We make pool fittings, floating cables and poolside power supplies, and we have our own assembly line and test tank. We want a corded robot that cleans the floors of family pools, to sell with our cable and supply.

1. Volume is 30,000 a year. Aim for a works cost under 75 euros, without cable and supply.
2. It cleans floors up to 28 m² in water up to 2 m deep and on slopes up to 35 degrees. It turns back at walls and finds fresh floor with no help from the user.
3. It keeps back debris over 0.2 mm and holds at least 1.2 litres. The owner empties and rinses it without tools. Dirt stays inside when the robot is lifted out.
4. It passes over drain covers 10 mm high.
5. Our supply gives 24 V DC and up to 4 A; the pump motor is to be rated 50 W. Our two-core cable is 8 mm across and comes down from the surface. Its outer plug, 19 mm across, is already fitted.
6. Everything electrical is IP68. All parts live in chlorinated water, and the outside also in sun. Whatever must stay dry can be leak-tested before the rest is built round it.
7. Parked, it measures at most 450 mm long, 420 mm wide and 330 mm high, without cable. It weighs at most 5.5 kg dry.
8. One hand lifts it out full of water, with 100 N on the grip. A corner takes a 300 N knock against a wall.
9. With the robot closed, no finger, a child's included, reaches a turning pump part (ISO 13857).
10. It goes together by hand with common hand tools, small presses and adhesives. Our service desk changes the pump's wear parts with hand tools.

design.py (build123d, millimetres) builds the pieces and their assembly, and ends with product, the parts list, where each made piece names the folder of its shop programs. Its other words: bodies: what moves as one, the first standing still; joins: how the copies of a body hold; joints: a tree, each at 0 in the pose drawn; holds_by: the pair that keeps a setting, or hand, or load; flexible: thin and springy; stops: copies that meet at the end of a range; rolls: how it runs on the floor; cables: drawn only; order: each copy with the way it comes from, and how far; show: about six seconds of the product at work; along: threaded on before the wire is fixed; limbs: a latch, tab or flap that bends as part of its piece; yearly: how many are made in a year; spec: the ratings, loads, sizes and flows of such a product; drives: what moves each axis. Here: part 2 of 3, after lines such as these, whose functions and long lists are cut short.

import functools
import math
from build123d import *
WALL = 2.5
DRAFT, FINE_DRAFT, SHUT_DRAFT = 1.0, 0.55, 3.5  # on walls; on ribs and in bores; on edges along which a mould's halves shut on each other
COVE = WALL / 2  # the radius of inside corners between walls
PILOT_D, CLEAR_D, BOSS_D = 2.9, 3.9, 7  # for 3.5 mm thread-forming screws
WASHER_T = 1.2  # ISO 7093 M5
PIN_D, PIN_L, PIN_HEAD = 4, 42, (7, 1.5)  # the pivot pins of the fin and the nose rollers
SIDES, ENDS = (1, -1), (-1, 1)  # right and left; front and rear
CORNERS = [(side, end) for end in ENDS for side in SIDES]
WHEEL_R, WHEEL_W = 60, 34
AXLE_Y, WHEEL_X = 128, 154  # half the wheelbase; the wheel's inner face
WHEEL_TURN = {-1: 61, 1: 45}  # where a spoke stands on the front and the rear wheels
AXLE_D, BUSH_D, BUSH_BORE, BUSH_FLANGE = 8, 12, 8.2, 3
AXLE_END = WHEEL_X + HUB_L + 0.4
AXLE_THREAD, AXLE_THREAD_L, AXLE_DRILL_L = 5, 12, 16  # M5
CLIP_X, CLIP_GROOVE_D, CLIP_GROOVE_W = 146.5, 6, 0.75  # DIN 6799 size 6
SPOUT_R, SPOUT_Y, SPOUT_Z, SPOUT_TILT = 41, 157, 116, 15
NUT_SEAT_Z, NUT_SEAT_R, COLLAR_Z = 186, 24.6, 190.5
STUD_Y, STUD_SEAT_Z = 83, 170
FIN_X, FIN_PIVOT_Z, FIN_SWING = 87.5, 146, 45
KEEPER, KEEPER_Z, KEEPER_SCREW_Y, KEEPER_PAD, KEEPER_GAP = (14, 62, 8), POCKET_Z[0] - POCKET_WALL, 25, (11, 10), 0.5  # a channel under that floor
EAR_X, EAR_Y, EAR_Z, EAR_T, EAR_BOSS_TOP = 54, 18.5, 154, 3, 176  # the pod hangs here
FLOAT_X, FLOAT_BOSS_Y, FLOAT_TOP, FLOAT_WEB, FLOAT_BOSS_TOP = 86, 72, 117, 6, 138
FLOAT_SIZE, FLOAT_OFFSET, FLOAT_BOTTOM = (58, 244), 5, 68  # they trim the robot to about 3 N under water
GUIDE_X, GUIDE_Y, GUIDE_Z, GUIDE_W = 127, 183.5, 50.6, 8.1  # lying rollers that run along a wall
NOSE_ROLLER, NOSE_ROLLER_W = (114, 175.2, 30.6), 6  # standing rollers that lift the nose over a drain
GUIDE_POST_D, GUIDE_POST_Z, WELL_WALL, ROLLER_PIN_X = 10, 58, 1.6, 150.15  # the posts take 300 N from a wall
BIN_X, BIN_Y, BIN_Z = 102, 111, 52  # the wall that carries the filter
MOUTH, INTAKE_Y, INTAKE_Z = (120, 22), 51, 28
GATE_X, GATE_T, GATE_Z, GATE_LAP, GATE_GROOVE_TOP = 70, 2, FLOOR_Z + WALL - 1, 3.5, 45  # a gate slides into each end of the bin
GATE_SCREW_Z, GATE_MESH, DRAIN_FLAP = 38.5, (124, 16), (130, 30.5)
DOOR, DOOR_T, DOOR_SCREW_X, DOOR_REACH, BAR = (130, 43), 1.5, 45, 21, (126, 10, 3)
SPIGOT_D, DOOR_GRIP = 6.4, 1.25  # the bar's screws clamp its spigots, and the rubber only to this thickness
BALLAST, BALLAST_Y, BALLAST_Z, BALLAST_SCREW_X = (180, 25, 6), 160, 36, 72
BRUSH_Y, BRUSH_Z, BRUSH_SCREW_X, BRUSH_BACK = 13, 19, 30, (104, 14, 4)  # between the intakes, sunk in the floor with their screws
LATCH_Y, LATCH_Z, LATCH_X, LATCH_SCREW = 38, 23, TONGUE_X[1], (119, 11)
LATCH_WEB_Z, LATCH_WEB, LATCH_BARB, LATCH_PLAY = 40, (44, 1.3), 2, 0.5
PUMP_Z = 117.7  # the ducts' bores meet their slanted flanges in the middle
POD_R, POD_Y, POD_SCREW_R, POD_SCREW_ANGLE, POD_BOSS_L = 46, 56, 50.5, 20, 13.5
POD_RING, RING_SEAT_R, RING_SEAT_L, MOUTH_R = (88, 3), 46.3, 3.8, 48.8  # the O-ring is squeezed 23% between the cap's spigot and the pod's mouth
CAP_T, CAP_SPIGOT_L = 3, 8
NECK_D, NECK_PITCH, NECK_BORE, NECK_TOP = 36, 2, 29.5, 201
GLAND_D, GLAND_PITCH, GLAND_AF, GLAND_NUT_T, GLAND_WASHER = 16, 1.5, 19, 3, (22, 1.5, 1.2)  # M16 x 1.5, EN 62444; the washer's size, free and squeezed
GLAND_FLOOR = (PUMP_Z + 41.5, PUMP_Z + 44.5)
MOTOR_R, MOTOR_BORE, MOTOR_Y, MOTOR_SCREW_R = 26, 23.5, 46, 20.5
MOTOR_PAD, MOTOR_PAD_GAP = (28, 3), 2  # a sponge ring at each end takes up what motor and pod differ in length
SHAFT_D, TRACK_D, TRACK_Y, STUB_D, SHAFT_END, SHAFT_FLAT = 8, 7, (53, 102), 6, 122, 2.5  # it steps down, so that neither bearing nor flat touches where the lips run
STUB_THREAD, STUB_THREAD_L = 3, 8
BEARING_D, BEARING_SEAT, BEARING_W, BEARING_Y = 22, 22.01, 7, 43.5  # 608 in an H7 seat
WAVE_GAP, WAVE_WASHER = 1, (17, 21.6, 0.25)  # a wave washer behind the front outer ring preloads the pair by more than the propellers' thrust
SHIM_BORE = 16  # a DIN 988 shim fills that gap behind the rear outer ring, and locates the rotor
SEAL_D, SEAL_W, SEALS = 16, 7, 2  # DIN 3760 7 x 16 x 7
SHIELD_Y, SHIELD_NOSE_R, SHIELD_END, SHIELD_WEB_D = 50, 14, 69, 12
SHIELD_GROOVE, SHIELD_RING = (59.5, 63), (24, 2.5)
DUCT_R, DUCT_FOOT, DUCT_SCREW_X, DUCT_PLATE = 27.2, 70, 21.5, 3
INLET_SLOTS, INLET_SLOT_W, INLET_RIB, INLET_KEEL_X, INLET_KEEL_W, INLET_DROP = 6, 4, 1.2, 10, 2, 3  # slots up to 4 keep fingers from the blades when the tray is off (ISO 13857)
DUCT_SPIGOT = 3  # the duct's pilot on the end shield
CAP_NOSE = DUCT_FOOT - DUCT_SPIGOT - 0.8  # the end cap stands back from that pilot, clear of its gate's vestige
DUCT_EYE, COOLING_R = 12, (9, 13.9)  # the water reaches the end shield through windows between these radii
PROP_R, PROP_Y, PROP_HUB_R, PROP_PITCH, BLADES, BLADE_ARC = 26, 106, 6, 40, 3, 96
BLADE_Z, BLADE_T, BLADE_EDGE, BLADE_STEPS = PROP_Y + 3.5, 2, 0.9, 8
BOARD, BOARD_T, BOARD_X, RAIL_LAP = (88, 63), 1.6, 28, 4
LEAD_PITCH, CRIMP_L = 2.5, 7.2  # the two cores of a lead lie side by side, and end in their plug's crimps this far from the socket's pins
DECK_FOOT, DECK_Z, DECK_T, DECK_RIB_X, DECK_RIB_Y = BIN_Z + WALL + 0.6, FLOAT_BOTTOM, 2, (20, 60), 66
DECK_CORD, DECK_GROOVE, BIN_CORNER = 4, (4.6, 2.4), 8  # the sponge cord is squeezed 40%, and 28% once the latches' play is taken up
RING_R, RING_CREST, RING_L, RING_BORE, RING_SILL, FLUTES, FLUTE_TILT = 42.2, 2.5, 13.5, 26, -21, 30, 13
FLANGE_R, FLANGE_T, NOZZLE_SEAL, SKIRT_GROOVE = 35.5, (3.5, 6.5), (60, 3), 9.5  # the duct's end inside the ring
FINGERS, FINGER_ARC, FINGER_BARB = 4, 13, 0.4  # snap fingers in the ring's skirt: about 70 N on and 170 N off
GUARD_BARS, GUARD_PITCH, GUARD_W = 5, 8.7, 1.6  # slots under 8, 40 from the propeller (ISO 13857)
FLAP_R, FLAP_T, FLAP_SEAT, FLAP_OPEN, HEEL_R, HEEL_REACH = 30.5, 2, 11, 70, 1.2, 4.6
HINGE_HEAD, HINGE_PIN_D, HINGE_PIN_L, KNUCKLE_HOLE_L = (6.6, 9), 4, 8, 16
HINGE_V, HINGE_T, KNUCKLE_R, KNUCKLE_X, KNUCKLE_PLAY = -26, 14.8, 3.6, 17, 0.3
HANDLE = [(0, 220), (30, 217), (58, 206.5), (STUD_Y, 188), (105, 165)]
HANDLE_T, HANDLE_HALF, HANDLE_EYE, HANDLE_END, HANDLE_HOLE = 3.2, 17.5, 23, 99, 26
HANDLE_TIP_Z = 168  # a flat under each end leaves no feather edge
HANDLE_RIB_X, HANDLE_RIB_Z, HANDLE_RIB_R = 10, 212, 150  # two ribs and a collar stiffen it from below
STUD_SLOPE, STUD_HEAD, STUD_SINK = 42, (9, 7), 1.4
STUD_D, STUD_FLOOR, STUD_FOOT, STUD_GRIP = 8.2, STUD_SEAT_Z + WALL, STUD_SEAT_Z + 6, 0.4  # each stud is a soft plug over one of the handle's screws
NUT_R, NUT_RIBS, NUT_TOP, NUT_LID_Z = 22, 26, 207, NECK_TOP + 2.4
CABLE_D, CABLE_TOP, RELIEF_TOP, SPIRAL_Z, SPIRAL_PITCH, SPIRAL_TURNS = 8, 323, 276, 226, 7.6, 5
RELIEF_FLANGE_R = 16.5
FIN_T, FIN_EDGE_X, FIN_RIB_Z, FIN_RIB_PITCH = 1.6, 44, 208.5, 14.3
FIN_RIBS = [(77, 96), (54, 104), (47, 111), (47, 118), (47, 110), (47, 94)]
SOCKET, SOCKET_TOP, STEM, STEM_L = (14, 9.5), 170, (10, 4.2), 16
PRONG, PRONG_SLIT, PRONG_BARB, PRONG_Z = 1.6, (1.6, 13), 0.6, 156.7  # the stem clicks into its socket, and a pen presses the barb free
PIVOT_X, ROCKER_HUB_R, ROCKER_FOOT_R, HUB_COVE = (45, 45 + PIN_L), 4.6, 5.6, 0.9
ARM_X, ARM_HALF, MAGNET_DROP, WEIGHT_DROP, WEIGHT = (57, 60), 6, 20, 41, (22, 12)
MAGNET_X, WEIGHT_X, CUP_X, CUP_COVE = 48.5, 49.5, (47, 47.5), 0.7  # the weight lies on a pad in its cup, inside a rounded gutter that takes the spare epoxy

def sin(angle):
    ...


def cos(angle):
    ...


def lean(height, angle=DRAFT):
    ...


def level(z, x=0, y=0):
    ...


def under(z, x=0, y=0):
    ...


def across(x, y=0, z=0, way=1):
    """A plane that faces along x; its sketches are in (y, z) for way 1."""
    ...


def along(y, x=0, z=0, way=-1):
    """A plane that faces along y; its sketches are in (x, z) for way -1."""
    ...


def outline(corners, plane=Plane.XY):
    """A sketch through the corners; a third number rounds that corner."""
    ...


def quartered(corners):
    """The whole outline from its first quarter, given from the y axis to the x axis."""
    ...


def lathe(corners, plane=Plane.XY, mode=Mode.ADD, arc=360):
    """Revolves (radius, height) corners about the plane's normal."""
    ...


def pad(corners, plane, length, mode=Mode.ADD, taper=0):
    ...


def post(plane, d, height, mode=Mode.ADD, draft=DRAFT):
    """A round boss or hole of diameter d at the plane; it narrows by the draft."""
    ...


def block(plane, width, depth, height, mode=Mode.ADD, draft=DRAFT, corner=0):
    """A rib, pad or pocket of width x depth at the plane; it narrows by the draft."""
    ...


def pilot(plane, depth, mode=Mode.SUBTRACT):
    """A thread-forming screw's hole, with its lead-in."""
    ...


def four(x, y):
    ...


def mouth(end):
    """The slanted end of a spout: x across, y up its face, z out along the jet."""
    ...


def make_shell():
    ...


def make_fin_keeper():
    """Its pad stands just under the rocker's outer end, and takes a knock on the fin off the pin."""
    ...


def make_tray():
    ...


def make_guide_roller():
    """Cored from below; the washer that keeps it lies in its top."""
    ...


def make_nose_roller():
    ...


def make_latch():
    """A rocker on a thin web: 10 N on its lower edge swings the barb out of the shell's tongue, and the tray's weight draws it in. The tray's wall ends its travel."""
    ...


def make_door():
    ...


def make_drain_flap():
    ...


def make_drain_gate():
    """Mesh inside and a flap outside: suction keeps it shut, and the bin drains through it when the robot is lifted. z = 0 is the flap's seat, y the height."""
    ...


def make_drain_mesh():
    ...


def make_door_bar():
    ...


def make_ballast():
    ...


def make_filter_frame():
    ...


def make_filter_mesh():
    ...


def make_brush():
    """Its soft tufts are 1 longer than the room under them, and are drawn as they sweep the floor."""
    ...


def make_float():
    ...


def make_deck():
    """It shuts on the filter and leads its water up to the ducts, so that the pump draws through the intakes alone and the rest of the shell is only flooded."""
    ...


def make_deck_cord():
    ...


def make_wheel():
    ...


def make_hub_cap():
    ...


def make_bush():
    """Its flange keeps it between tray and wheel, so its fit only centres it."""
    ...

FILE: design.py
def make_axle():
    """Along z, about its middle."""
    r, groove, tap = AXLE_D / 2, CLIP_GROOVE_D / 2, AXLE_THREAD / 2
    drill = (AXLE_THREAD - 0.8) / 2
    half = [(r, CLIP_X), (groove, CLIP_X), (groove, CLIP_X + CLIP_GROOVE_W), (r, CLIP_X + CLIP_GROOVE_W), (r, AXLE_END - 0.5), (r - 0.5, AXLE_END), (tap, AXLE_END),
            (tap, AXLE_END - AXLE_THREAD_L), (drill, AXLE_END - AXLE_THREAD_L), (drill, AXLE_END - AXLE_DRILL_L), (0, AXLE_END - AXLE_DRILL_L - lean(drill, 31))]
    with BuildPart() as axle:
        lathe([(x, -z) for x, z in half[::-1]] + half)
    return axle.part


# ================================================================ pump: each end's pieces lie along z from the pod's middle, y up.
def pod_screw_places():
    return four(POD_SCREW_R * cos(POD_SCREW_ANGLE), POD_SCREW_R * sin(POD_SCREW_ANGLE))


def pod_bore(end):
    r, step = POD_R - WALL, POD_Y - RING_SEAT_L
    return lathe([(0, 0), (r, 0), (POD_RING[0] / 2 + 0.4, step), (RING_SEAT_R - 0.02, step), (RING_SEAT_R + 0.02, POD_Y - 1), (RING_SEAT_R + 0.7, POD_Y), (0, POD_Y)], along(0, 0, PUMP_Z, end), Mode.PRIVATE)


def neck_bore():
    """The well in which the cable's gland stands, and the hole in its floor."""
    low, high = GLAND_FLOOR
    r, hole = NECK_BORE / 2, GLAND_D / 2 + 0.15
    return lathe([(0, low), (hole - 0.05, low), (hole, high), (r - lean(NECK_TOP - high, 0.6), high, COVE), (r, NECK_TOP), (0, NECK_TOP)], mode=Mode.PRIVATE)


def pod_boss(end, x, z):
    """A screw's boss, filled out to the barrel."""
    s, r, reach = math.copysign(1, x), BOSS_D / 2, 10
    with BuildPart() as boss:
        pad([(x - s * reach, z - r - 0.3), (x + s * r, z - r, r - 0.1), (x + s * r, z + r, r - 0.1), (x - s * reach, z + r + 0.3)], along(end * POD_Y + (1 - end) / 2 * (POD_BOSS_L + 1), 0, PUMP_Z), POD_BOSS_L + 1)
        split(bisect_by=Plane((x, end * (POD_Y - POD_BOSS_L), 0), z_dir=(-s * sin(DRAFT), end * cos(DRAFT), 0)), keep=Keep.TOP)
    return boss.part


def pod_fittings(end):
    """Half of what stands inside the barrel: a flat for the gland's nut, and the rails of the board, which open toward the mouth."""
    middle, length, edge = along(0, 0, PUMP_Z, end), BOARD[0] / 2, BOARD[1] / 2 - RAIL_LAP
    with BuildPart() as fittings:
        block(along(0, 0, GLAND_FLOOR[0] + 3, end), 30, 6, NECK_D / 2, draft=0)
        for t in SIDES:
            for x in (BOARD_X - 1.2, BOARD_X + BOARD_T + 1.2):
                block(along(0, x, PUMP_Z + t * (edge + 5), end), 2.2, 10, length, draft=FINE_DRAFT)
            block(along(0, BOARD_X + BOARD_T / 2, PUMP_Z + t * (edge + RAIL_LAP + 3.15), end), 4, 6, length, draft=FINE_DRAFT)
        post(middle, 2 * POD_R - WALL, length, Mode.INTERSECT, 0)
    return fittings.part


@functools.cache
def make_pod():
    """In the product's own coordinates."""
    shoulder = NUT_SEAT_Z - WALL
    with BuildPart() as pod:
        for end in SIDES:
            lathe([(0, 0), (POD_R, 0), (POD_R + 0.7, POD_Y - RING_SEAT_L - 4), (MOUTH_R, POD_Y - RING_SEAT_L - 1.5), (MOUTH_R, POD_Y), (0, POD_Y)], along(0, 0, PUMP_Z, end))
            add([pod_boss(end, x, z) for x, z in pod_screw_places()])
        lathe([(0, PUMP_Z), (NECK_D / 2, PUMP_Z), (NECK_D / 2, shoulder - 3.4, COVE), (23, shoulder - 3), (23, shoulder), (NECK_D / 2, shoulder), (NECK_D / 2, NECK_TOP - 1), (NECK_D / 2 - 1, NECK_TOP), (0, NECK_TOP)],
              Plane.XY.rotated((0, 0, 45)))
        fillet(pod.edges(Select.NEW).filter_by(GeomType.BSPLINE), COVE)  # the neck's root
        for x, y in four(EAR_X, EAR_Y):
            s, r = math.copysign(1, x), CLEAR_D / 2
            block(across(s * 24, y, EAR_Z - EAR_T / 2, s), 18, EAR_T + 2 * lean(EAR_X - 24, FINE_DRAFT), EAR_X + 6 - 24, draft=FINE_DRAFT)
            for t in SIDES:  # gussets
                loft([outline(quartered([(half, deep / 2)]), across(s * at, y + t * 7, EAR_Z - 1 - deep / 2, s)) for at, half, deep in ((26, 1.1, 26), (EAR_X + 4, 0.75, 3))], ruled=True)
            pad([(x - s * r, y - r, r - 0.1), (x - s * r, y + r, r - 0.1), (x + s * 7, y + r + 0.2), (x + s * 7, y - r - 0.2)], level(EAR_Z - 5), 6, Mode.SUBTRACT)
        post(across(ARM_X[0] - 0.3, 0, FIN_PIVOT_Z, -1), 8.6, 28, draft=-0.6)
        loft([outline(quartered([(half, high / 2)]), across(x, 0, FIN_PIVOT_Z + 2 + high / 2)) for x, half, high in ((NECK_D / 2 - 2, 1.3, 28), (ARM_X[0] - 0.8, 0.9, 4))], ruled=True)  # its gusset
        post(across(PIVOT_X[0], 0, FIN_PIVOT_Z), PIN_D - 0.05, 15, Mode.SUBTRACT, 0)
        post(across(PIVOT_X[0], 0, FIN_PIVOT_Z, -1), PIN_D - 1, 6.5, Mode.SUBTRACT)
        add([pod_bore(end) for end in SIDES], mode=Mode.SUBTRACT)
        add([pod_fittings(end) for end in SIDES])
        add(neck_bore(), mode=Mode.SUBTRACT)
        post(across(-NECK_BORE / 2 + 1, 0, GLAND_FLOOR[1] + 3, -1), 3, 5, Mode.SUBTRACT, -DRAFT)  # the well drains here
        for end in SIDES:
            for x, z in pod_screw_places():
                pilot(along(end * POD_Y, x, PUMP_Z + z, -end), POD_BOSS_L - 2)
    return pod.part


@functools.cache
def make_end_cap():
    """It seals radially in the pod and on the end shield, so its screws only keep it on."""
    bore, back, spigot, tip, boss = SHIELD_NOSE_R + 0.05, POD_Y + CAP_T, POD_RING[0] / 2, POD_Y - CAP_SPIGOT_L, SHIELD_Y + MOTOR_PAD_GAP
    with BuildPart() as cap:
        lathe([(bore + 0.7, boss), (bore + 3.2, boss), (bore + 3.3, POD_Y), (spigot - 2.2, POD_Y), (spigot - 2.05, tip), (spigot - 0.6, tip), (spigot - 0.04, tip + 1), (spigot + 0.03, POD_Y),
               (MOUTH_R, POD_Y), (MOUTH_R - 0.1, back), (bore + 2.7, back), (bore + 2.5, CAP_NOSE), (bore, CAP_NOSE), (bore + lean(CAP_NOSE - boss - 1.5, FINE_DRAFT), boss + 1.5)])
        for x, y in pod_screw_places():
            pad([(-4.8, -7), (4.4, -4.4, 4), (4.4, 4.4, 4), (-4.8, 7)], Plane((x, y, POD_Y), x_dir=(x, y, 0), z_dir=(0, 0, 1)), CAP_T, taper=DRAFT)
            post(level(POD_Y, x, y), CLEAR_D, CAP_T, Mode.SUBTRACT, -DRAFT)
        for a in range(30, 360, 60):
            block(Plane((31 * cos(a), 31 * sin(a), back), x_dir=(cos(a), sin(a), 0), z_dir=(0, 0, 1)), 30, 2, 7)
        for s in SIDES:
            post(under(DUCT_FOOT, s * DUCT_SCREW_X), BOSS_D, DUCT_FOOT - back, draft=-DRAFT)
            block(level(back, s * 17.3), 3, 2, 7)
            pilot(under(DUCT_FOOT, s * DUCT_SCREW_X), DUCT_FOOT - back + 0.5)
            block(under(POD_Y, s * (BOARD_X + BOARD_T / 2)), 4, 2.2, POD_Y - BOARD[0] / 2 - 0.3)  # the board's stop
        for s, y in four(1, MOTOR_SCREW_R + 1):  # prongs that key on the motor's screw heads
            pad([(s * 2.85, POD_Y), (s * 2.95, SHIELD_Y + 1.7), (s * 3.7, SHIELD_Y + 0.9), (s * 5, SHIELD_Y + 0.9), (s * 5.2, POD_Y)], along(y + 3), 6, taper=0)
    return cap.part


def make_end_shield():
    """Carries a bearing and two lip seals, and leads the motor's heat to the water."""
    seat, seal, web = BEARING_SEAT / 2, SEAL_D / 2, SHIELD_WEB_D / 2
    seals, nose, root, shoulder = SHIELD_END - SEALS * SEAL_W, SHIELD_NOSE_R, SHIELD_RING[0] / 2, BEARING_Y + BEARING_W + WAVE_GAP
    with BuildPart() as shield:
        lathe([(seat + 0.5, BEARING_Y), (MOTOR_BORE - 0.53, BEARING_Y), (MOTOR_BORE - 0.03, BEARING_Y + 0.5), (MOTOR_BORE - 0.03, MOTOR_Y), (MOTOR_R, MOTOR_Y), (MOTOR_R, SHIELD_Y), (nose, SHIELD_Y),
               (nose, SHIELD_GROOVE[0]), (root, SHIELD_GROOVE[0]), (root, SHIELD_GROOVE[1]), (nose, SHIELD_GROOVE[1]), (nose, SHIELD_END - 0.8), (nose - 0.8, SHIELD_END),
               (seal + 0.5, SHIELD_END), (seal, SHIELD_END - 0.5), (seal, seals), (web, seals), (web, shoulder + 1), (seal, shoulder + 1),
               (seal, shoulder), (seat, shoulder), (seat, BEARING_Y + 0.5)])
        with Locations((0, MOTOR_SCREW_R, SHIELD_Y), (0, -MOTOR_SCREW_R, SHIELD_Y)):
            Hole(1.7)
    return shield.part


def make_stator():
    """Steel yoke, two ferrite magnets and the brush card."""
    with BuildPart() as stator:
        end = [(MOTOR_R, MOTOR_Y), (MOTOR_BORE + 0.5, MOTOR_Y), (MOTOR_BORE, MOTOR_Y - 0.5)]
        lathe([(r, -z) for r, z in end[::-1]] + end)
        with BuildSketch():
            Circle(MOTOR_BORE)
            Circle(18.2, mode=Mode.SUBTRACT)
            Rectangle(16, 60, mode=Mode.SUBTRACT)
        extrude(amount=27, both=True)
        lathe([(10, 36), (MOTOR_BORE, 36), (MOTOR_BORE, 38), (10, 38)])
        for s in SIDES:
            block(level(35, s * 12.2), 10, 5, 6, draft=0)
            block(level(-BEARING_Y, 0, s * (MOTOR_SCREW_R + 0.6)), 6, 5.8, 2 * BEARING_Y, draft=0)
            for plane in (level(-BEARING_Y, 0, s * MOTOR_SCREW_R), under(BEARING_Y, 0, s * MOTOR_SCREW_R)):
                post(plane, 3, 8, Mode.SUBTRACT, 0)
    return stator.part


def make_rotor():
    """Armature and commutator on a stainless shaft. At each end: the bearing's seat, the seals' polished track, a 15 degree ramp, and a stub with a flat and an M3 hole."""
    r, track, stub, hole = SHAFT_D / 2, TRACK_D / 2, STUB_D / 2, STUB_THREAD / 2
    end = [(5, BEARING_Y), (r, BEARING_Y), (r, TRACK_Y[0] - 2), (track, TRACK_Y[0]), (track, TRACK_Y[1]), (stub, TRACK_Y[1] + 2), (stub, SHAFT_END - 0.4), (stub - 0.4, SHAFT_END),
           (hole, SHAFT_END), (hole, SHAFT_END - STUB_THREAD_L), (0, SHAFT_END - STUB_THREAD_L)]
    with BuildPart() as rotor:
        lathe([(x, -z) for x, z in end[::-1]] + [(5, -33), (15, -33, 4), (15, -26), (17.7, -26), (17.7, 26), (15, 26), (15, 33, 4), (7, 33), (7, 42), (5, 42)] + end)
        for plane in (level(PROP_Y - 0.5, 0, SHAFT_FLAT + 2), under(0.5 - PROP_Y, 0, SHAFT_FLAT + 2)):
            block(plane, 10, 4, SHAFT_END - PROP_Y + 0.5, Mode.SUBTRACT, 0)
        with BuildSketch():
            with PolarLocations(16.5, 12, 15):
                Rectangle(4, 2)
        extrude(amount=26, both=True, mode=Mode.SUBTRACT)
    return rotor.part


def blade(heights, tip=PROP_R, root=PROP_HUB_R - 1):
    """Sections along a blade's screw surface; heights gives each its lower and upper edge from the share of the way."""
    sections = []
    for k in range(BLADE_STEPS + 1):
        angle, (low, high) = BLADE_ARC * k / BLADE_STEPS, heights(k / BLADE_STEPS)
        plane = Plane((0, 0, BLADE_Z + PROP_PITCH * angle / 360), x_dir=(cos(angle), sin(angle), 0), z_dir=(sin(angle), -cos(angle), 0))
        sections.append(outline([(root, low), (tip, low), (tip, high), (root, high)], plane))
    return loft(sections, mode=Mode.PRIVATE)


def lens(share):
    """A blade thins toward both edges, for it runs both ways."""
    half = (BLADE_EDGE + (BLADE_T - BLADE_EDGE) * sin(180 * share)) / 2
    return -half, half


def make_propeller():
    top = SHAFT_END + WALL
    with BuildPart() as propeller:
        lathe([(0, PROP_Y), (PROP_HUB_R - 0.3, PROP_Y), (PROP_HUB_R, PROP_Y + 9), (PROP_HUB_R - 0.3, top, 1.5), (0, top)])
        add([blade(lens).rotate(Axis.Z, k * 360 / BLADES) for k in range(BLADES)])
        with BuildSketch(level(SHAFT_END)):
            Circle(STUB_D / 2 + 0.01)
            with Locations((0, SHAFT_FLAT + 2.01)):
                Rectangle(10, 4, mode=Mode.SUBTRACT)
        extrude(amount=PROP_Y - SHAFT_END, taper=-FINE_DRAFT, mode=Mode.SUBTRACT)
        post(level(SHAFT_END), STUB_THREAD + 0.4, WALL, Mode.SUBTRACT, 0)
    return propeller.part


def duct_mouth():
    """The spout's slanted end, in the duct's coordinates."""
    return Plane((0, SPOUT_Z - PUMP_Z, SPOUT_Y), x_dir=(1, 0, 0), z_dir=(0, sin(SPOUT_TILT), cos(SPOUT_TILT)))


def duct_bore():
    return lathe([(0, 0), (DUCT_R, 0, COVE), (DUCT_R + lean(130, FINE_DRAFT), 130), (0, 130)], level(DUCT_FOOT + DUCT_PLATE), Mode.PRIVATE)


def inlet_slots():
    """Slots round the lower half of a duct, parted by two keels."""
    starts = [DUCT_FOOT + DUCT_PLATE + 0.3 + k * (INLET_SLOT_W + INLET_RIB) for k in range(INLET_SLOTS)]
    outer = (INLET_KEEL_X + INLET_KEEL_W / 2, DUCT_R + 6)
    spans = [(0, 2 * INLET_KEEL_X - INLET_KEEL_W), *((s * sum(outer) / 2, outer[1] - outer[0]) for s in SIDES)]
    return [block(along(-INLET_DROP, x, z + INLET_SLOT_W / 2), width - 0.4, INLET_SLOT_W - 0.55, DUCT_R + 5, Mode.PRIVATE, -FINE_DRAFT) for z in starts for x, width in spans]

@functools.cache
def make_duct():
    """Its foot keeps the lip seals in; water enters from the deck's riser below; its flange carries the nozzle ring."""
    (t0, t1), pilot_r, tip = FLANGE_T, SHIELD_NOSE_R + 0.1, DUCT_FOOT - DUCT_SPIGOT
    with BuildPart() as duct:
        post(level(DUCT_FOOT), 2 * (DUCT_R + WALL), 120, draft=-FINE_DRAFT)
        split(bisect_by=duct_mouth().offset(t1), keep=Keep.BOTTOM)
        lathe([(0, t0), (FLANGE_R, t0), (FLANGE_R - 1.1, t1), (0, t1)], duct_mouth())
        fillet(duct.edges().filter_by(GeomType.ELLIPSE), COVE)
        lathe([(pilot_r, DUCT_FOOT + 1), (pilot_r, DUCT_FOOT), (pilot_r + 0.05, tip + 0.5), (pilot_r + 0.5, tip), (pilot_r + 2.1, tip), (pilot_r + 2.2, DUCT_FOOT, COVE), (pilot_r + 4, DUCT_FOOT), (pilot_r + 4, DUCT_FOOT + 1)])
        add([duct_bore(), *inlet_slots()], mode=Mode.SUBTRACT)
        with BuildSketch(level(DUCT_FOOT)):
            Circle(COOLING_R[1])
            Circle(COOLING_R[0], mode=Mode.SUBTRACT)
            for spokes in ((40, 3), (3, 40)):
                Rectangle(*spokes, mode=Mode.SUBTRACT)
        extrude(amount=DUCT_PLATE, taper=2, mode=Mode.SUBTRACT)
        for x, d in ((0, DUCT_EYE), (DUCT_SCREW_X, CLEAR_D), (-DUCT_SCREW_X, CLEAR_D)):
            post(level(DUCT_FOOT, x), d, DUCT_PLATE, Mode.SUBTRACT, 0)
    return duct.part


def make_board():
    with BuildPart() as board:
        Box(*BOARD, BOARD_T, align=(Align.CENTER, Align.CENTER, Align.MIN))
    return board.part


# ================================================================ nozzles: z = 0 is the spout's end, y up its face
def hinge_seats():
    """The recess for the flap's knuckle and heel, and a trough at each side in which a pin's head is cemented."""
    low, half = HINGE_V - HEEL_REACH - HEEL_R - 1, KNUCKLE_X + KNUCKLE_PLAY
    with BuildPart() as seats:
        block(level(FLAP_SEAT, 0, (low + RING_SILL) / 2), 2 * half, RING_SILL - low, 5, draft=-DRAFT)
        post(across(-half - HINGE_HEAD[1] - 0.1, HINGE_V, HINGE_T), HINGE_HEAD[0] + 0.06, 2 * (half + HINGE_HEAD[1] + 0.1), draft=0)
    return seats.part


@functools.cache
def make_nozzle_ring():
    """The flap lies sunk in its face. The fingers' barbs are ramped both ways, so that the ring can be prised off to reach the propeller."""
    back, seat, catch, skirt, barb = FLAP_SEAT - WALL, FLANGE_T[1] + 0.2, FLANGE_T[0], FLANGE_R + 0.2, FLANGE_R - FINGER_BARB
    r0, r1 = NOZZLE_SEAL[0] / 2 - 0.2, NOZZLE_SEAL[0] / 2 + NOZZLE_SEAL[1] + 0.5
    with BuildPart() as ring:
        lathe([(SPOUT_R - 1.6, 0.5), (SPOUT_R + 0.5, 0.5), (RING_R, RING_CREST), (RING_R - 0.9, RING_L - 1, 2), (SPOUT_R - 4.5, RING_L), (FLAP_R + 0.8, RING_L), (FLAP_R + 0.7, FLAP_SEAT),
               (RING_BORE, FLAP_SEAT), (RING_BORE + 0.1, seat), (r0, seat), (r0, back), (r1, back), (r1 + 0.1, SKIRT_GROOVE), (skirt - 0.13, SKIRT_GROOVE), (skirt, catch - 1),
               (skirt + 0.4, 0.8), (skirt + 1.1, 0.8), (skirt + 1.25, SKIRT_GROOVE), (SPOUT_R - 2.3, SKIRT_GROOVE)])
        hook = lathe([(skirt + 0.5, 0.8), (skirt + 0.5, catch + 0.65), (barb, catch - 0.05 - FINGER_BARB), (barb, catch - 1), (skirt + 0.2, 0.8)], mode=Mode.PRIVATE, arc=FINGER_ARC)
        slit = block(level(0.5, skirt + 0.3), 3.4, 1.2, SKIRT_GROOVE - 0.5, Mode.PRIVATE)
        starts = [(k + 0.5) * 360 / FINGERS - FINGER_ARC / 2 for k in range(FINGERS)]
        add([hook.rotate(Axis.Z, a) for a in starts])
        add([slit.rotate(Axis.Z, a + turn) for a in starts for turn in (-0.5, FINGER_ARC + 0.5)], mode=Mode.SUBTRACT)
        radius = RING_R + 8.4
        turns = [a for a in (k * 360 / FLUTES for k in range(FLUTES)) if sin(a) > -0.6]
        inward = lambda a: (-sin(FLUTE_TILT) * cos(a), -sin(FLUTE_TILT) * sin(a), cos(FLUTE_TILT))
        add([post(Plane((radius * cos(a), radius * sin(a), RING_CREST + 1), z_dir=inward(a)), 16.6, 16, Mode.PRIVATE, 0) for a in turns], mode=Mode.SUBTRACT)
        with BuildPart() as guard:
            for k in range(GUARD_BARS):
                block(under(FLAP_SEAT, (k - (GUARD_BARS - 1) / 2) * GUARD_PITCH), GUARD_W, 60, FLAP_SEAT - seat)
            block(under(FLAP_SEAT), 60, GUARD_W, FLAP_SEAT - seat)
            block(under(FLAP_SEAT, 0, RING_SILL - 5), 60, 10, FLAP_SEAT - seat)
            post(level(0), 2 * RING_BORE + 2, RING_L, Mode.INTERSECT, 0)
        add(hinge_seats(), mode=Mode.SUBTRACT)
    return ring.part


def heel_place():
    """The middle of the flap's heel, which meets the ring's face when the flap is open."""
    v, t = -HEEL_REACH, HEEL_R + FLAP_SEAT - HINGE_T
    return HINGE_V + v * cos(FLAP_OPEN) + t * sin(FLAP_OPEN), HINGE_T - v * sin(FLAP_OPEN) + t * cos(FLAP_OPEN)


def make_flap():
    with BuildPart() as flap:
        with BuildSketch(level(FLAP_SEAT)):
            Circle(FLAP_R)
            with Locations((0, HINGE_V + 5)):
                Rectangle(2 * KNUCKLE_X, 10)
            for s in SIDES:
                with Locations((s * (KNUCKLE_X + 5), HINGE_V)):
                    Rectangle(10, 2 * KNUCKLE_R + 1.2, mode=Mode.SUBTRACT)
        extrude(amount=FLAP_T)
        block(level(FLAP_SEAT - 1, 0, HINGE_V - 3.8), 50, 10, 5, Mode.SUBTRACT, 0)
        pad([(-9, HINGE_V + 1.5), (9, HINGE_V + 1.5), (5, -3, 2), (-5, -3, 2)], level(FLAP_SEAT + FLAP_T), 1.2)
        with BuildSketch(Plane.YZ):
            for place, radius in (((HINGE_V, HINGE_T), KNUCKLE_R), (heel_place(), HEEL_R), ((HINGE_V + KNUCKLE_R - 0.4, FLAP_SEAT + 1), 0.6)):
                with Locations(place):
                    Circle(radius)
            make_hull()
        extrude(amount=KNUCKLE_X, both=True)
        for s in SIDES:
            post(across(s * KNUCKLE_X, HINGE_V, HINGE_T, -s), HINGE_PIN_D + 0.3, KNUCKLE_HOLE_L, Mode.SUBTRACT, FINE_DRAFT)
    return flap.part


def make_hinge_pin():
    r, head = HINGE_PIN_D / 2, HINGE_HEAD[0] / 2
    with BuildPart() as pin:
        lathe([(0, -HINGE_PIN_L), (r - 0.6, -HINGE_PIN_L), (r - 0.08, 0.7 - HINGE_PIN_L), (r, 0), (head, 0), (head - 0.09, HINGE_HEAD[1], 0.8), (r - 0.4, HINGE_HEAD[1]), (r - 0.5, 1.5), (0, 1.5)])
    return pin.part


# ================================================================ handle and cable entry, in the product's coordinates
def handle_line(depth):
    """Points (y, z) along the handle, this far under its upper face."""
    top = Edge.make_spline([(-y, z) for y, z in HANDLE[:0:-1]] + HANDLE)
    return [top.position_at(k / 24) + top.tangent_at(k / 24).cross(Vector(0, 0, 1)) * depth for k in range(25)]


def handle_band(top, bottom):
    lines = [handle_line(top), handle_line(bottom)]
    with BuildSketch(Plane.YZ) as band:
        with BuildLine():
            for line in lines:
                Spline(line)
            for k in (0, -1):
                Line(lines[0][k], lines[1][k])
        make_face()
    return extrude(band.sketch, HANDLE_EYE + 5, both=True, mode=Mode.PRIVATE)


def stud_face(end):
    return Plane((0, end * STUD_Y, dict(HANDLE)[STUD_Y]), x_dir=(1, 0, 0), z_dir=(0, end * sin(STUD_SLOPE), cos(STUD_SLOPE)))


def stud_head(end, play, top):
    with BuildPart() as head:
        with BuildSketch(level(170, 0, end * STUD_Y)):
            Ellipse(STUD_HEAD[0] + play, STUD_HEAD[1] + play)
        extrude(amount=40)
        split(bisect_by=stud_face(end).offset(-STUD_SINK), keep=Keep.TOP)
        split(bisect_by=stud_face(end).offset(top), keep=Keep.BOTTOM)
    return head.part


@functools.cache
def make_handle():
    plans = []
    for z, less in ((160, -0.5), (226, 0.5)):
        half, tip = HANDLE_HALF - less, HANDLE_END - 12 - less
        with BuildSketch(level(z)) as plan:
            with BuildLine():
                for s in SIDES:
                    Spline([(s * half, -s * tip), (s * half, -s * 60), (s * (half + 1), -s * 34), (s * (HANDLE_EYE - less), 0), (s * (half + 1), s * 34), (s * half, s * 60), (s * half, s * tip)], tangents=[(0, s), (0, s)])
                    EllipticalCenterArc((0, s * tip), half, 12, start_angle=90 - 90 * s, arc_size=180)
            make_face()
        plans.append(plan.sketch)
    with BuildPart() as sleeves:
        for end in SIDES:
            post(level(STUD_SEAT_Z, 0, end * STUD_Y), 13.6, 26, draft=-DRAFT)
            split(bisect_by=stud_face(end).offset(-2), keep=Keep.BOTTOM)
    with BuildPart() as ribs:
        for s in SIDES:
            block(under(HANDLE[0][1], s * HANDLE_RIB_X), 2.4, 140, 30, draft=FINE_DRAFT)
        add(handle_band(1.5, 10), mode=Mode.INTERSECT)
        post(across(-HANDLE_EYE, 0, HANDLE_RIB_Z + 0.3 - HANDLE_RIB_R), 2 * HANDLE_RIB_R, 2 * HANDLE_EYE, Mode.SUBTRACT, 0)
        post(level(HANDLE_RIB_Z - 0.5), HANDLE_HOLE + 4.6, 6.5, draft=-DRAFT)
    with BuildPart() as handle:
        add(handle_band(0, HANDLE_T))
        loft(plans, ruled=True, mode=Mode.INTERSECT)
        split(bisect_by=level(HANDLE_TIP_Z), keep=Keep.TOP)
        add([sleeves.part, ribs.part])
        post(level(210), HANDLE_HOLE, 20, Mode.SUBTRACT, -2)
        for end in SIDES:
            post(level(STUD_SEAT_Z, 0, end * STUD_Y), CLEAR_D, WALL, Mode.SUBTRACT, -DRAFT)
            post(level(STUD_FLOOR, 0, end * STUD_Y), STUD_D, 30, Mode.SUBTRACT, -FINE_DRAFT)
            add(stud_head(end, 0.15, 2), mode=Mode.SUBTRACT)
    return handle.part


def make_stud():
    foot, r = level(STUD_FOOT, 0, -STUD_Y), (STUD_D + STUD_GRIP) / 2 + lean(STUD_FOOT - STUD_FLOOR, FINE_DRAFT)
    with BuildPart() as stud:
        lathe([(0, 0), (r - 0.6, 0), (r, 1), (r + lean(19, FINE_DRAFT), 20), (0, 20)], foot)
        split(bisect_by=stud_face(-1).offset(-0.5), keep=Keep.BOTTOM)
        add(stud_head(-1, 0, 0.3))
        post(foot, STUD_D / 2, 7.5, Mode.SUBTRACT)
    return stud.part


def make_cable_nut():
    r, lid = NECK_D / 2, NUT_LID_Z
    with BuildPart() as nut:
        lathe([(r + 0.9, NUT_SEAT_Z), (NUT_R, NUT_SEAT_Z), (NUT_R - 0.6, NUT_TOP, 2), (11.5, NUT_TOP), (11.4, lid), (r, lid), (r, NUT_SEAT_Z + 0.9)])
        rib = lathe([(0, 0), (1.8, 0), (1.45, NUT_TOP - NUT_SEAT_Z - 3), (0, NUT_TOP - NUT_SEAT_Z - 2)], level(NUT_SEAT_Z, NUT_R), Mode.PRIVATE)
        add([rib.rotate(Axis.Z, (k + 0.5) * 360 / NUT_RIBS) for k in range(NUT_RIBS)])
    return nut.part


@functools.cache
def make_relief():
    """A flange that the nut holds on the pod's neck, and a spiral that limits bending. It is slid onto the cable; the gland under it seals and grips."""
    bore, plug = CABLE_D / 2, NECK_BORE / 2 - 0.1
    with BuildPart() as relief:
        lathe([(bore, NECK_TOP - 6), (bore + 3, NECK_TOP - 6), (bore + 3.3, NECK_TOP), (plug - 2.6, NECK_TOP), (plug - 2.4, NECK_TOP - 6), (plug - 0.5, NECK_TOP - 6), (plug, NECK_TOP),
               (RELIEF_FLANGE_R, NECK_TOP), (RELIEF_FLANGE_R, NECK_TOP + 3), (10.5, NECK_TOP + 3), (10, SPIRAL_Z - 5), (8.7, SPIRAL_Z - 3), (6.5, RELIEF_TOP - 12), (7.1, RELIEF_TOP - 11.5), (7, RELIEF_TOP, 0.6), (bore, RELIEF_TOP)])
        slot = outline([(bore - 1, -1.6), (11, -2.3), (11, 2.3), (bore - 1, 1.6)], Plane.XZ.shift_origin((0, 0, SPIRAL_Z)))
        turn = Solid.sweep(slot.face(), Wire([Edge.make_helix(SPIRAL_PITCH, SPIRAL_PITCH, 7, (0, 0, SPIRAL_Z))]), is_frenet=True)
        for k in range(SPIRAL_TURNS):
            add(turn.translate((0, 0, k * SPIRAL_PITCH)), mode=Mode.SUBTRACT)
    return relief.part


# ================================================================ fin, in the product's coordinates
def stem(play, length):
    return block(under(SOCKET_TOP, FIN_X), STEM[0] + play, STEM[1] + play, length, Mode.PRIVATE, 0.6)


def make_fin():
    neck = (FIN_X - 7, FIN_X + 8)
    with BuildPart() as fin:
        with BuildSketch(Plane.XZ):
            with BuildLine():
                Polyline((FIN_EDGE_X + 1, 219), (FIN_EDGE_X - 1.5, 290), (FIN_EDGE_X + 2, 294))
                Spline((FIN_EDGE_X + 2, 294), (68, 296), (91, 289.5), (109, 276), (125.5, 255))
                Polyline((125.5, 255), (125, 250), (112.5, 231.5))
                Spline((112.5, 231.5), (104, 212), (99, 194), (neck[1], SOCKET_TOP))
                Line((neck[1], SOCKET_TOP), (neck[0], SOCKET_TOP))
                Spline((neck[0], SOCKET_TOP), (81, 191), (76, 207), (62, 215), (FIN_EDGE_X + 1, 219))
            make_face()
        extrude(amount=FIN_T / 2, both=True)
        add(stem(0, STEM_L))
        edge, end = FIN_X + STEM[0] / 2 - 0.15, SOCKET_TOP - STEM_L
        tip = edge + PRONG_BARB + 0.1
        pad([(edge - 0.5, end + 0.4), (edge - 0.1, end + 0.4), (tip, PRONG_Z - 0.6), (tip, PRONG_Z), (edge - 0.5, PRONG_Z)], along(1.7), 3.4)
        block(along(-STEM[1], edge - PRONG - PRONG_SLIT[0] / 2, end, 1), PRONG_SLIT[0], 2 * PRONG_SLIT[1], 2 * STEM[1], Mode.SUBTRACT, 0, 0.7)
        pad([(-STEM[1] / 2, SOCKET_TOP), (STEM[1] / 2, SOCKET_TOP), (FIN_T / 2, 200), (-FIN_T / 2, 200)], across(FIN_X - STEM[0] / 2), STEM[0])
        for k, (x0, x1) in enumerate(FIN_RIBS):
            lathe([(0, 0), (1.6, 0, 1.4), (1.6, x1 - x0, 1.4), (0, x1 - x0)], across(x0, 0, FIN_RIB_Z + k * FIN_RIB_PITCH))
    return fin.part


@functools.cache
def make_rocker():
    """Carries the fin above its pin, and a magnet and the weight that rights it below."""
    x0, x1 = ARM_X
    axis, inner, outer = across(0, 0, FIN_PIVOT_Z), FIN_X - SOCKET[0] / 2, FIN_X + SOCKET[0] / 2
    with BuildPart() as rocker:
        block(under(SOCKET_TOP, FIN_X), *SOCKET, SOCKET_TOP - FIN_PIVOT_Z, draft=0)
        lathe([(0, x0), (ROCKER_FOOT_R, x0), (ROCKER_FOOT_R, x1), (ROCKER_HUB_R, x1, HUB_COVE), (ROCKER_HUB_R, inner, HUB_COVE), (ROCKER_FOOT_R, inner), (ROCKER_FOOT_R, outer), (0, outer)], axis)
        pad([(-ARM_HALF, -WEIGHT_DROP), (ARM_HALF, -WEIGHT_DROP), (ARM_HALF, ARM_HALF, 5.9), (-ARM_HALF, ARM_HALF, 5.9)], axis.offset(x0), x1 - x0)
        r, gutter = WEIGHT[0] / 2, WEIGHT_X - CUP_COVE
        floors = [(0, MAGNET_X), (4.05, MAGNET_X)], [(0, WEIGHT_X), (r - 2, WEIGHT_X), (r - 1, gutter), (r + 0.05, gutter, CUP_COVE)]
        for drop, bore, back, floor in zip((MAGNET_DROP, WEIGHT_DROP), (8, WEIGHT[0]), CUP_X, floors):
            cup = across(0, 0, FIN_PIVOT_Z - drop)
            lathe([(0, back), (bore / 2 + 1.7, back, 1.5), (bore / 2 + 1.9, x0), (bore / 2 + 1.9, x1), (0, x1)], cup)
            lathe([*floor, (bore / 2 + 0.17, x1 - 0.5), (bore / 2 + 0.5, x1), (0, x1)], cup, Mode.SUBTRACT)
        post(axis.offset(x0), PIN_D + 0.2, PIVOT_X[1] - x0, Mode.SUBTRACT, -0.5)
        post(axis.offset(PIVOT_X[1] - 0.3), PIN_HEAD[0] + 0.6, 10, Mode.SUBTRACT, -DRAFT)
        add(stem(0.15, STEM_L + 1), mode=Mode.SUBTRACT)
        block(across(outer, 0, PRONG_Z - 1.35, -1), 2 * SOCKET[1], 3, (SOCKET[0] - STEM[0]) / 2 + 0.3, Mode.SUBTRACT, 0)
    return rocker.part


def make_pivot_pin():
    r, length, head = PIN_D / 2, PIN_L, PIN_HEAD[0] / 2
    with BuildPart() as pin:
        lathe([(0, 0), (r - 0.4, 0), (r, 0.4), (r, length), (head, length), (head, length + PIN_HEAD[1], 0.5), (0, length + PIN_HEAD[1])])
    return pin.part


def make_weight():
    with BuildPart() as weight:
        Cylinder(WEIGHT[0] / 2, WEIGHT[1], align=(Align.CENTER, Align.CENTER, Align.MIN))
    return weight.part


# ================================================================ standard parts
def make_screw(d, length, head_d, head_h, point):
    with BuildPart() as screw:
        lathe([(0, -length), (d / 2 - point, -length), (d / 2, 2 * point - length), (d / 2, 0), (head_d / 2, 0), (head_d / 2, head_h, head_h * 0.55), (0, head_h)])
        for size in ((d, 0.8), (0.8, d)):
            block(under(head_h), *size, head_h / 2, Mode.SUBTRACT, 0)
    return screw.part


def make_socket_screw():
    with BuildPart() as screw:
        lathe([(0, -12), (1.15, -12), (1.5, -11.6), (1.5, 0), (2.75, 0), (2.75, 2.7), (2.5, 3), (0, 3)])
        with BuildSketch(level(3)):
            RegularPolygon(1.25, 6, major_radius=False)
        extrude(amount=-1.6, mode=Mode.SUBTRACT)
    return screw.part


def make_ring(bore, outside, width, edge=0.3):
    with BuildPart() as ring:
        lathe([(bore / 2, 0), (outside / 2, 0, edge), (outside / 2, width, edge), (bore / 2, width)])
    return ring.part


def make_o_ring(bore, cord):
    with BuildPart() as ring:
        Torus((bore + cord) / 2, cord / 2)
    return ring.part


def make_wave_washer():
    """Three waves, drawn 0.2 higher than the gap that they fill; free, they stand 1.7 high."""
    (bore, outside, thick), steps = WAVE_WASHER, 8
    rise, sections = WAVE_GAP + 0.2 - thick, []
    for angle in (120 * k / steps for k in range(steps + 1)):
        low = rise * (1 - cos(3 * angle)) / 2
        plane = Plane((0, 0, 0), x_dir=(cos(angle), sin(angle), 0), z_dir=(sin(angle), -cos(angle), 0))
        sections.append(outline([(bore / 2, low), (outside / 2, low), (outside / 2, low + thick), (bore / 2, low + thick)], plane))
    wave = loft(sections, mode=Mode.PRIVATE)
    with BuildPart() as washer:
        add([wave.rotate(Axis.Z, 120 * k) for k in range(3)])
    return washer.part


def make_lip_seal():
    r, lip = SEAL_D / 2, TRACK_D / 2
    with BuildPart() as seal:
        lathe([(lip + 0.6, 0), (r, 0, 0.4), (r, SEAL_W), (r - 1.5, SEAL_W), (r - 1.5, 1.5), (lip + 1.8, 1.5), (lip + 1.8, 5.8), (lip + 0.6, 5.8), (lip, 4.9), (lip, 4.5), (lip + 0.6, 2.5)])
    return seal.part


def make_e_clip():
    with BuildPart() as clip:
        with BuildSketch():
            Circle(6)
            Circle(CLIP_GROOVE_D / 2, mode=Mode.SUBTRACT)
            Polygon((0, -2.6), (7, -2.9), (7, 2.9), (0, 2.6), align=None, mode=Mode.SUBTRACT)
        extrude(amount=0.7)
    return clip.part


def hexagon(plane, across_flats, height):
    with BuildSketch(plane) as sketch:
        RegularPolygon(across_flats / 2, 6, major_radius=False)
    return extrude(sketch.sketch, height)


def make_gland():
    """Its cap squeezes a rubber sleeve onto the cable."""
    r = GLAND_D / 2
    with BuildPart() as gland:
        lathe([(0, -8), (r, -8), (r, 0), (7.6, 0), (7.6, 5.5), (9.2, 5.5), (9.2, 25, 4), (0, 25)])
        hexagon(Plane.XY, GLAND_AF, 3.5)
        hexagon(level(5.5), GLAND_AF, 12)
        post(level(-8), CABLE_D, 33, Mode.SUBTRACT, 0)
    return gland.part


def make_gland_nut():
    with BuildPart() as nut:
        hexagon(Plane.XY, GLAND_AF, GLAND_NUT_T)
        post(Plane.XY, GLAND_D, GLAND_NUT_T, Mode.SUBTRACT, 0)
    return nut.part


def make_magnet():
    with BuildPart() as magnet:
        post(Plane.XY, 8, 3, draft=0)
    return magnet.part


# ================================================================ assembly
def pump_end(end):
    return Location(along(0, 0, PUMP_Z, end))


def wheel_place(side, end):
    return Location(across(side * WHEEL_X, end * AXLE_Y, WHEEL_R, side)) * Rot(0, 0, WHEEL_TURN[end])


def nose_roller_place(side, end):
    x, y, z = NOSE_ROLLER
    return Location(across(side * x, end * y, z, side))


def gate_place(end):
    return Location(along(end * (BIN_Y + GATE_T / 2), way=end))


def door_places():
    """The two intake doors on their mouths, then the two drain flaps on their gates."""
    return ([Rot(0, 0, 90 - 90 * end) * Pos(0, INTAKE_Y - DOOR_REACH, INTAKE_Z) for end in ENDS]
            + [gate_place(end) * Pos(0, GATE_SCREW_Z) * Rot(0, 0, 180) for end in ENDS])


def screws_on(plane, places):
    return [Location(plane) * Pos(x, y) for x, y in places]


def pair(offset):
    return [(offset, 0), (-offset, 0)]


def screw_places():
    """The 3.5 x 13 screws, by what they hold."""
    bars = [[place * Pos(x, y, DOOR_GRIP + BAR[2]) for x, y in pair(DOOR_SCREW_X)] for place in door_places()]
    return {
        "doors": bars[0] + bars[1], "gate 1": bars[2], "gate 2": bars[3],
        "brushes": screws_on(under(BRUSH_Z - BRUSH_BACK[2]), four(BRUSH_SCREW_X, BRUSH_Y)),
        "latches": screws_on(under(LATCH_WEB_Z - LATCH_WEB[1] + lean(LATCH_X - LATCH_SCREW[0], FINE_DRAFT)), four(*LATCH_SCREW)),
        "handle": screws_on(level(STUD_FLOOR), [(0, STUD_Y), (0, -STUD_Y)]),
        "pod": screws_on(under(EAR_Z - EAR_T), four(EAR_X, EAR_Y)),
        "deck": screws_on(under(FLOAT_TOP - FLOAT_WEB - DECK_T), four(FLOAT_X, FLOAT_BOSS_Y)),
        **{f"cap {k}": [pump_end(end) * Pos(x, y, POD_Y + CAP_T) for x, y in pod_screw_places()] for k, end in enumerate(ENDS, 1)},
        **{f"duct {k}": [pump_end(end) * Pos(x, y, DUCT_FOOT + DUCT_PLATE) for x, y in pair(DUCT_SCREW_X)] for k, end in enumerate(ENDS, 1)},
        "guide rollers": screws_on(level(GUIDE_POST_Z + WASHER_T), four(GUIDE_X, GUIDE_Y)),
        "keeper": screws_on(under(KEEPER_Z - WALL), [(FIN_X, t * KEEPER_SCREW_Y) for t in SIDES]),
    }


if __name__ == "__main__":
    wheel, hub_cap, bush, axle, latch, stud = make_wheel(), make_hub_cap(), make_bush(), make_axle(), make_latch(), make_stud()
    flap, hinge_pin, door, door_bar, ballast, brush, foam = make_flap(), make_hinge_pin(), make_door(), make_door_bar(), make_ballast(), make_brush(), make_float()
    end_shield, propeller, lip_seal, e_clip, washer = make_end_shield(), make_propeller(), make_lip_seal(), make_e_clip(), make_ring(5.3, 15, WASHER_T)
    guide_roller, nose_roller, pivot_pin = make_guide_roller(), make_nose_roller(), make_pivot_pin()
    inner_ring, outer_ring, wave_washer = make_ring(SHAFT_D, 12.5, BEARING_W), make_ring(12.9, BEARING_D, BEARING_W), make_wave_washer()
    pod_ring, shield_ring, nozzle_seal = make_o_ring(*POD_RING), make_o_ring(*SHIELD_RING), make_o_ring(*NOZZLE_SEAL)
    screw, long_screw, motor_screw = make_screw(3.5, 13, 6.6, 2.9, 1.4), make_screw(3.5, 19, 6.6, 2.9, 1.4), make_socket_screw()
    wheel_screw, propeller_screw = make_screw(AXLE_THREAD, 10, 9.5, 3.7, 0.4), make_screw(STUB_THREAD, 8, 5.6, 2.4, 0.3)
    gate, drain_mesh, drain_flap, motor_pad = make_drain_gate(), make_drain_mesh(), make_drain_flap(), make_o_ring(*MOTOR_PAD)
    washer_places = [*(wheel_place(*c) * Pos(0, 0, AXLE_END - WHEEL_X) for c in CORNERS), *screws_on(level(GUIDE_POST_Z), four(GUIDE_X, GUIDE_Y))]
    pin_places = [*(nose_roller_place(*c) * Pos(0, 0, ROLLER_PIN_X - PIN_L - NOSE_ROLLER[0]) for c in CORNERS), Location(across(PIVOT_X[0], 0, FIN_PIVOT_Z))]
    assembly = Compound(children=[
        Location() * make_tray(),  # Tray-1
        Location() * make_shell(),  # Shell-1
        *[Rot(0, 0, 90 - 90 * side) * latch for side in SIDES],  # Latch
        *[Location(across(0, end * AXLE_Y, WHEEL_R)) * axle for end in ENDS],  # Axle
        *[Location(across(side * CLIP_X, end * AXLE_Y, WHEEL_R, side)) * Rot(0, 0, -90) * e_clip for side, end in CORNERS],  # Axle clip
        *[wheel_place(*c) * wheel for c in CORNERS],  # Wheel
        *[wheel_place(*c) * bush for c in CORNERS],  # Wheel bush
        *[wheel_place(*c) * Pos(0, 0, AXLE_END - WHEEL_X + WASHER_T) * wheel_screw for c in CORNERS],  # Wheel screw
        *[wheel_place(*c) * hub_cap for c in CORNERS],  # Hub cap
        *[Pos(side * GUIDE_X, end * GUIDE_Y, GUIDE_Z) * guide_roller for side, end in CORNERS],  # Guide roller
        *[nose_roller_place(*c) * nose_roller for c in CORNERS],  # Nose roller
        *[place * door for place in door_places()[:2]],  # Door
        *[gate_place(end) * gate for end in ENDS],  # Drain gate
        *[gate_place(end) * drain_mesh for end in ENDS],  # Drain mesh
        *[place * drain_flap for place in door_places()[2:]],  # Drain flap
        *[place * Pos(0, 0, DOOR_GRIP) * door_bar for place in door_places()],  # Door bar
        *[Pos(0, end * BALLAST_Y, BALLAST_Z) * ballast for end in ENDS],  # Ballast
        *[Pos(0, end * BRUSH_Y, BRUSH_Z) * brush for end in ENDS],  # Brush
        Pos(0, 0, BIN_Z) * make_filter_frame(),  # Filter frame-1
        Pos(0, 0, BIN_Z) * make_filter_mesh(),  # Filter mesh-1
        Location() * make_deck(),  # Deck-1
        Pos(0, 0, BIN_Z + WALL + DECK_GROOVE[1] - DECK_CORD / 2 + 0.4) * make_deck_cord(),  # Deck seal-1
        *[Rot(0, 0, 90 - 90 * side) * Pos(FLOAT_X, 0, FLOAT_BOTTOM) * foam for side in SIDES],  # Float
        Location() * make_handle(),  # Handle-1
        *[Rot(0, 0, 90 + 90 * end) * stud for end in ENDS],  # Handle stud
        Location() * make_cable_nut(),  # Cable nut-1
        Location() * make_relief(),  # Spiral relief-1
        Location() * make_pod(),  # Pod-1
        Pos(0, 0, GLAND_FLOOR[1] + GLAND_WASHER[2]) * make_gland(),  # Cable gland-1

        Pos(0, 0, GLAND_FLOOR[1]) * make_ring(GLAND_D, *GLAND_WASHER[:2], 0.1),  # Gland washer-1
        Pos(0, 0, GLAND_FLOOR[0] - GLAND_NUT_T) * make_gland_nut(),  # Gland nut-1
        *[pump_end(end) * make_end_cap() for end in ENDS],  # End cap
        *[pump_end(end) * Pos(0, 0, POD_Y - RING_SEAT_L + POD_RING[1] / 2) * pod_ring for end in ENDS],  # Pod O-ring
        *[pump_end(end) * Pos(0, 0, SHIELD_Y + MOTOR_PAD_GAP / 2) * motor_pad for end in ENDS],  # Motor pad
        pump_end(1) * make_stator(),  # Motor stator-1
        pump_end(1) * make_rotor(),  # Motor rotor-1
        *[pump_end(end) * end_shield for end in ENDS],  # End shield
        *[pump_end(end) * Pos(0, 0, BEARING_Y) * inner_ring for end in ENDS],  # Bearing inner ring
        *[pump_end(end) * Pos(0, 0, BEARING_Y) * outer_ring for end in ENDS],  # Bearing outer ring
        pump_end(-1) * Pos(0, 0, BEARING_Y + BEARING_W - 0.1) * wave_washer,  # Wave washer-1
        pump_end(1) * Pos(0, 0, BEARING_Y + BEARING_W) * make_ring(SHIM_BORE, BEARING_D, WAVE_GAP, 0.1),  # Bearing shim-1
        *[pump_end(end) * Pos(0, 0, SHIELD_END - k * SEAL_W) * lip_seal for end in ENDS for k in range(SEALS, 0, -1)],  # Lip seal
        *[pump_end(end) * Pos(0, 0, sum(SHIELD_GROOVE) / 2) * shield_ring for end in ENDS],  # Shield O-ring
        *[pump_end(end) * Pos(0, s * MOTOR_SCREW_R, SHIELD_Y) * motor_screw for end in ENDS for s in SIDES],  # Motor screw
        Location(across(BOARD_X, 0, PUMP_Z)) * make_board(),  # Board-1
        *[pump_end(end) * make_duct() for end in ENDS],  # Duct
        *[pump_end(end) * propeller for end in ENDS],  # Propeller
        *[pump_end(end) * Pos(0, 0, SHAFT_END + WALL) * propeller_screw for end in ENDS],  # Propeller screw
        *[Location(mouth(end)) * make_nozzle_ring() for end in ENDS],  # Nozzle ring
        *[Location(mouth(end)) * Pos(0, 0, (FLANGE_T[1] + FLAP_SEAT - WALL) / 2) * nozzle_seal for end in ENDS],  # Nozzle seal
        *[Location(mouth(end)) * flap for end in ENDS],  # Flap
        *[Location(mouth(end)) * Location(across(s * (KNUCKLE_X + KNUCKLE_PLAY), HINGE_V, HINGE_T, s)) * hinge_pin for end in ENDS for s in SIDES],  # Hinge pin
        Location() * make_fin(),  # Fin-1
        Location() * make_rocker(),  # Fin rocker-1
        Location() * make_fin_keeper(),  # Fin keeper-1
        *[place * pivot_pin for place in pin_places],  # Pivot pin
        Location(across(MAGNET_X, 0, FIN_PIVOT_Z - MAGNET_DROP)) * make_magnet(),  # Fin magnet-1
        Location(across(WEIGHT_X, 0, FIN_PIVOT_Z - WEIGHT_DROP)) * make_weight(),  # Fin weight-1
        *[place * washer for place in washer_places],  # Washer
        *[place * screw for places in screw_places().values() for place in places],  # Screw
        *[place * long_screw for place in screws_on(level(BALLAST_Z + BALLAST[2]), four(BALLAST_SCREW_X, BALLAST_Y))],  # Ballast screw
    ])


# ================================================================ product
GREY, TURQUOISE, BLACK = "#7f8182 plastic", "#3ccdc0 plastic", "black plastic"
STAINLESS = "stainless steel 316"
MOTOR = "permanent-magnet DC motor kit 24 V 50 W, 2800 rpm, stator and double-ended armature"
UP, DOWN = [0, 0, 1], [0, 0, -1]
END_NAMES = {-1: "front", 1: "rear"}
DOORS = [f"{END_NAMES[end]} {kind}" for kind in ("intake", "drain") for end in ENDS]
WHEELS, GUIDES, NOSE_ROLLERS = ([f"{END_NAMES[end]} {'right' if side > 0 else 'left'} {kind}" for side, end in CORNERS] for kind in ("wheel", "guide roller", "nose roller"))


def made(name, material, finish, **more):
    return name, {"folder": name.lower().replace(" ", "_"), "material": material, "finish": finish, **more}


def copies(name, first, last=None):
    return [f"{name}-{k}" for k in range(first, (last or first) + 1)]


def screws(*groups):
    holds = [group for group, places in screw_places().items() for _ in places]
    return [f"Screw-{k}" for k, group in enumerate(holds, 1) if group in groups]


def put(names, way=None, travel=30):
    names = [names] if isinstance(names, str) else names
    return {"put": names, "from": list(way), "travel": travel} if way else {"put": names}


def tapped(d, pitch, start, end, male=False):
    return {"male": male, "d": d, "pitch": pitch, "from": list(start), "to": list(end)}


def at_ends(steps):
    """The same steps at the front (copy 1) and at the rear (copy 2)."""
    return [step for k, end in enumerate(ENDS, 1) for step in steps(k, end, [0, end, 0])]


def lead(start, side, pole, plug, colour):
    """A core above (1) or below (-1) the motor. It lies in a loop of slack, so that its plug can be held outside the pod, and turns round the board's end into its socket."""
    (height, pitch, depth), aside = plug, pole * LEAD_PITCH / 2
    z, socket, edge = PUMP_Z + side * (MOTOR_R + 5), (BOARD_X + BOARD_T + 3.2, PUMP_Z + height + side * pole * pitch / 2), BOARD[0] / 2
    way = [([-aside, -18, z], [0, -1, 0]), ([8, -26 - aside, z], [1, 0, 0]), ([16 + aside, -18, z], [0, 1, 0]), ([16 + aside, edge, z], [0, 1, 0]),
           ([24 + aside, edge + 9, (z + socket[1]) / 2 + side * aside], [1, 0, -side]), ([socket[0], edge + 1, socket[1]], [0, -1, 0]), ([socket[0], edge - depth + CRIMP_L, socket[1]], [0, -1, 0])]
    return {"d": 1.8, "finish": colour, "through": [["frame", *point] for point in (start, *way)]}


motor_steps = [put(["Motor stator-1", "Motor rotor-1"])] + at_ends(lambda k, end, out: [
    put([f"Bearing inner ring-{k}", f"Bearing outer ring-{k}"], out, 85), put("Wave washer-1" if end < 0 else "Bearing shim-1", out, 85),
    put(f"End shield-{k}", out, 85), put(copies("Motor screw", 2 * k - 1, 2 * k), out),
    put(f"Lip seal-{2 * k - 1}", out, 75), put(f"Lip seal-{2 * k}", out, 75), put(f"Motor pad-{k}", out, 80), put(f"Shield O-ring-{k}", out, 75)])
cap_steps = lambda k, end: [{"group": f"cap {k}", "steps": [put(f"End cap-{k}"), put(f"Pod O-ring-{k}", [0, -end, 0])]}, put(f"@cap {k}", [0, end, 0], 85), put(screws(f"cap {k}"), [0, end, 0])]
# Both leads are plugged in at the pod's open rear end, before its cap goes on. The closed pod is tight by itself, and is leak-tested before it goes into the shell.
pod_steps = [
    put("Pod-1"), put("Gland washer-1", UP, 50), put("Cable gland-1", UP, 60), {"put": ["Gland nut-1"], "path": [[0, 0, -12], [0, 80, 0]]}, put("Spiral relief-1", UP),
    *cap_steps(1, -1), {"group": "motor", "steps": motor_steps}, put("@motor", [0, 1, 0], 190), put("Board-1", [0, 1, 0], 120), *cap_steps(2, 1),
    {"group": "rocker", "steps": [put("Fin rocker-1"), put(["Fin magnet-1", "Fin weight-1"], [1, 0, 0], 20)]}, put("@rocker", [1, 0, 0]), put("Pivot pin-5", [1, 0, 0], 60)]
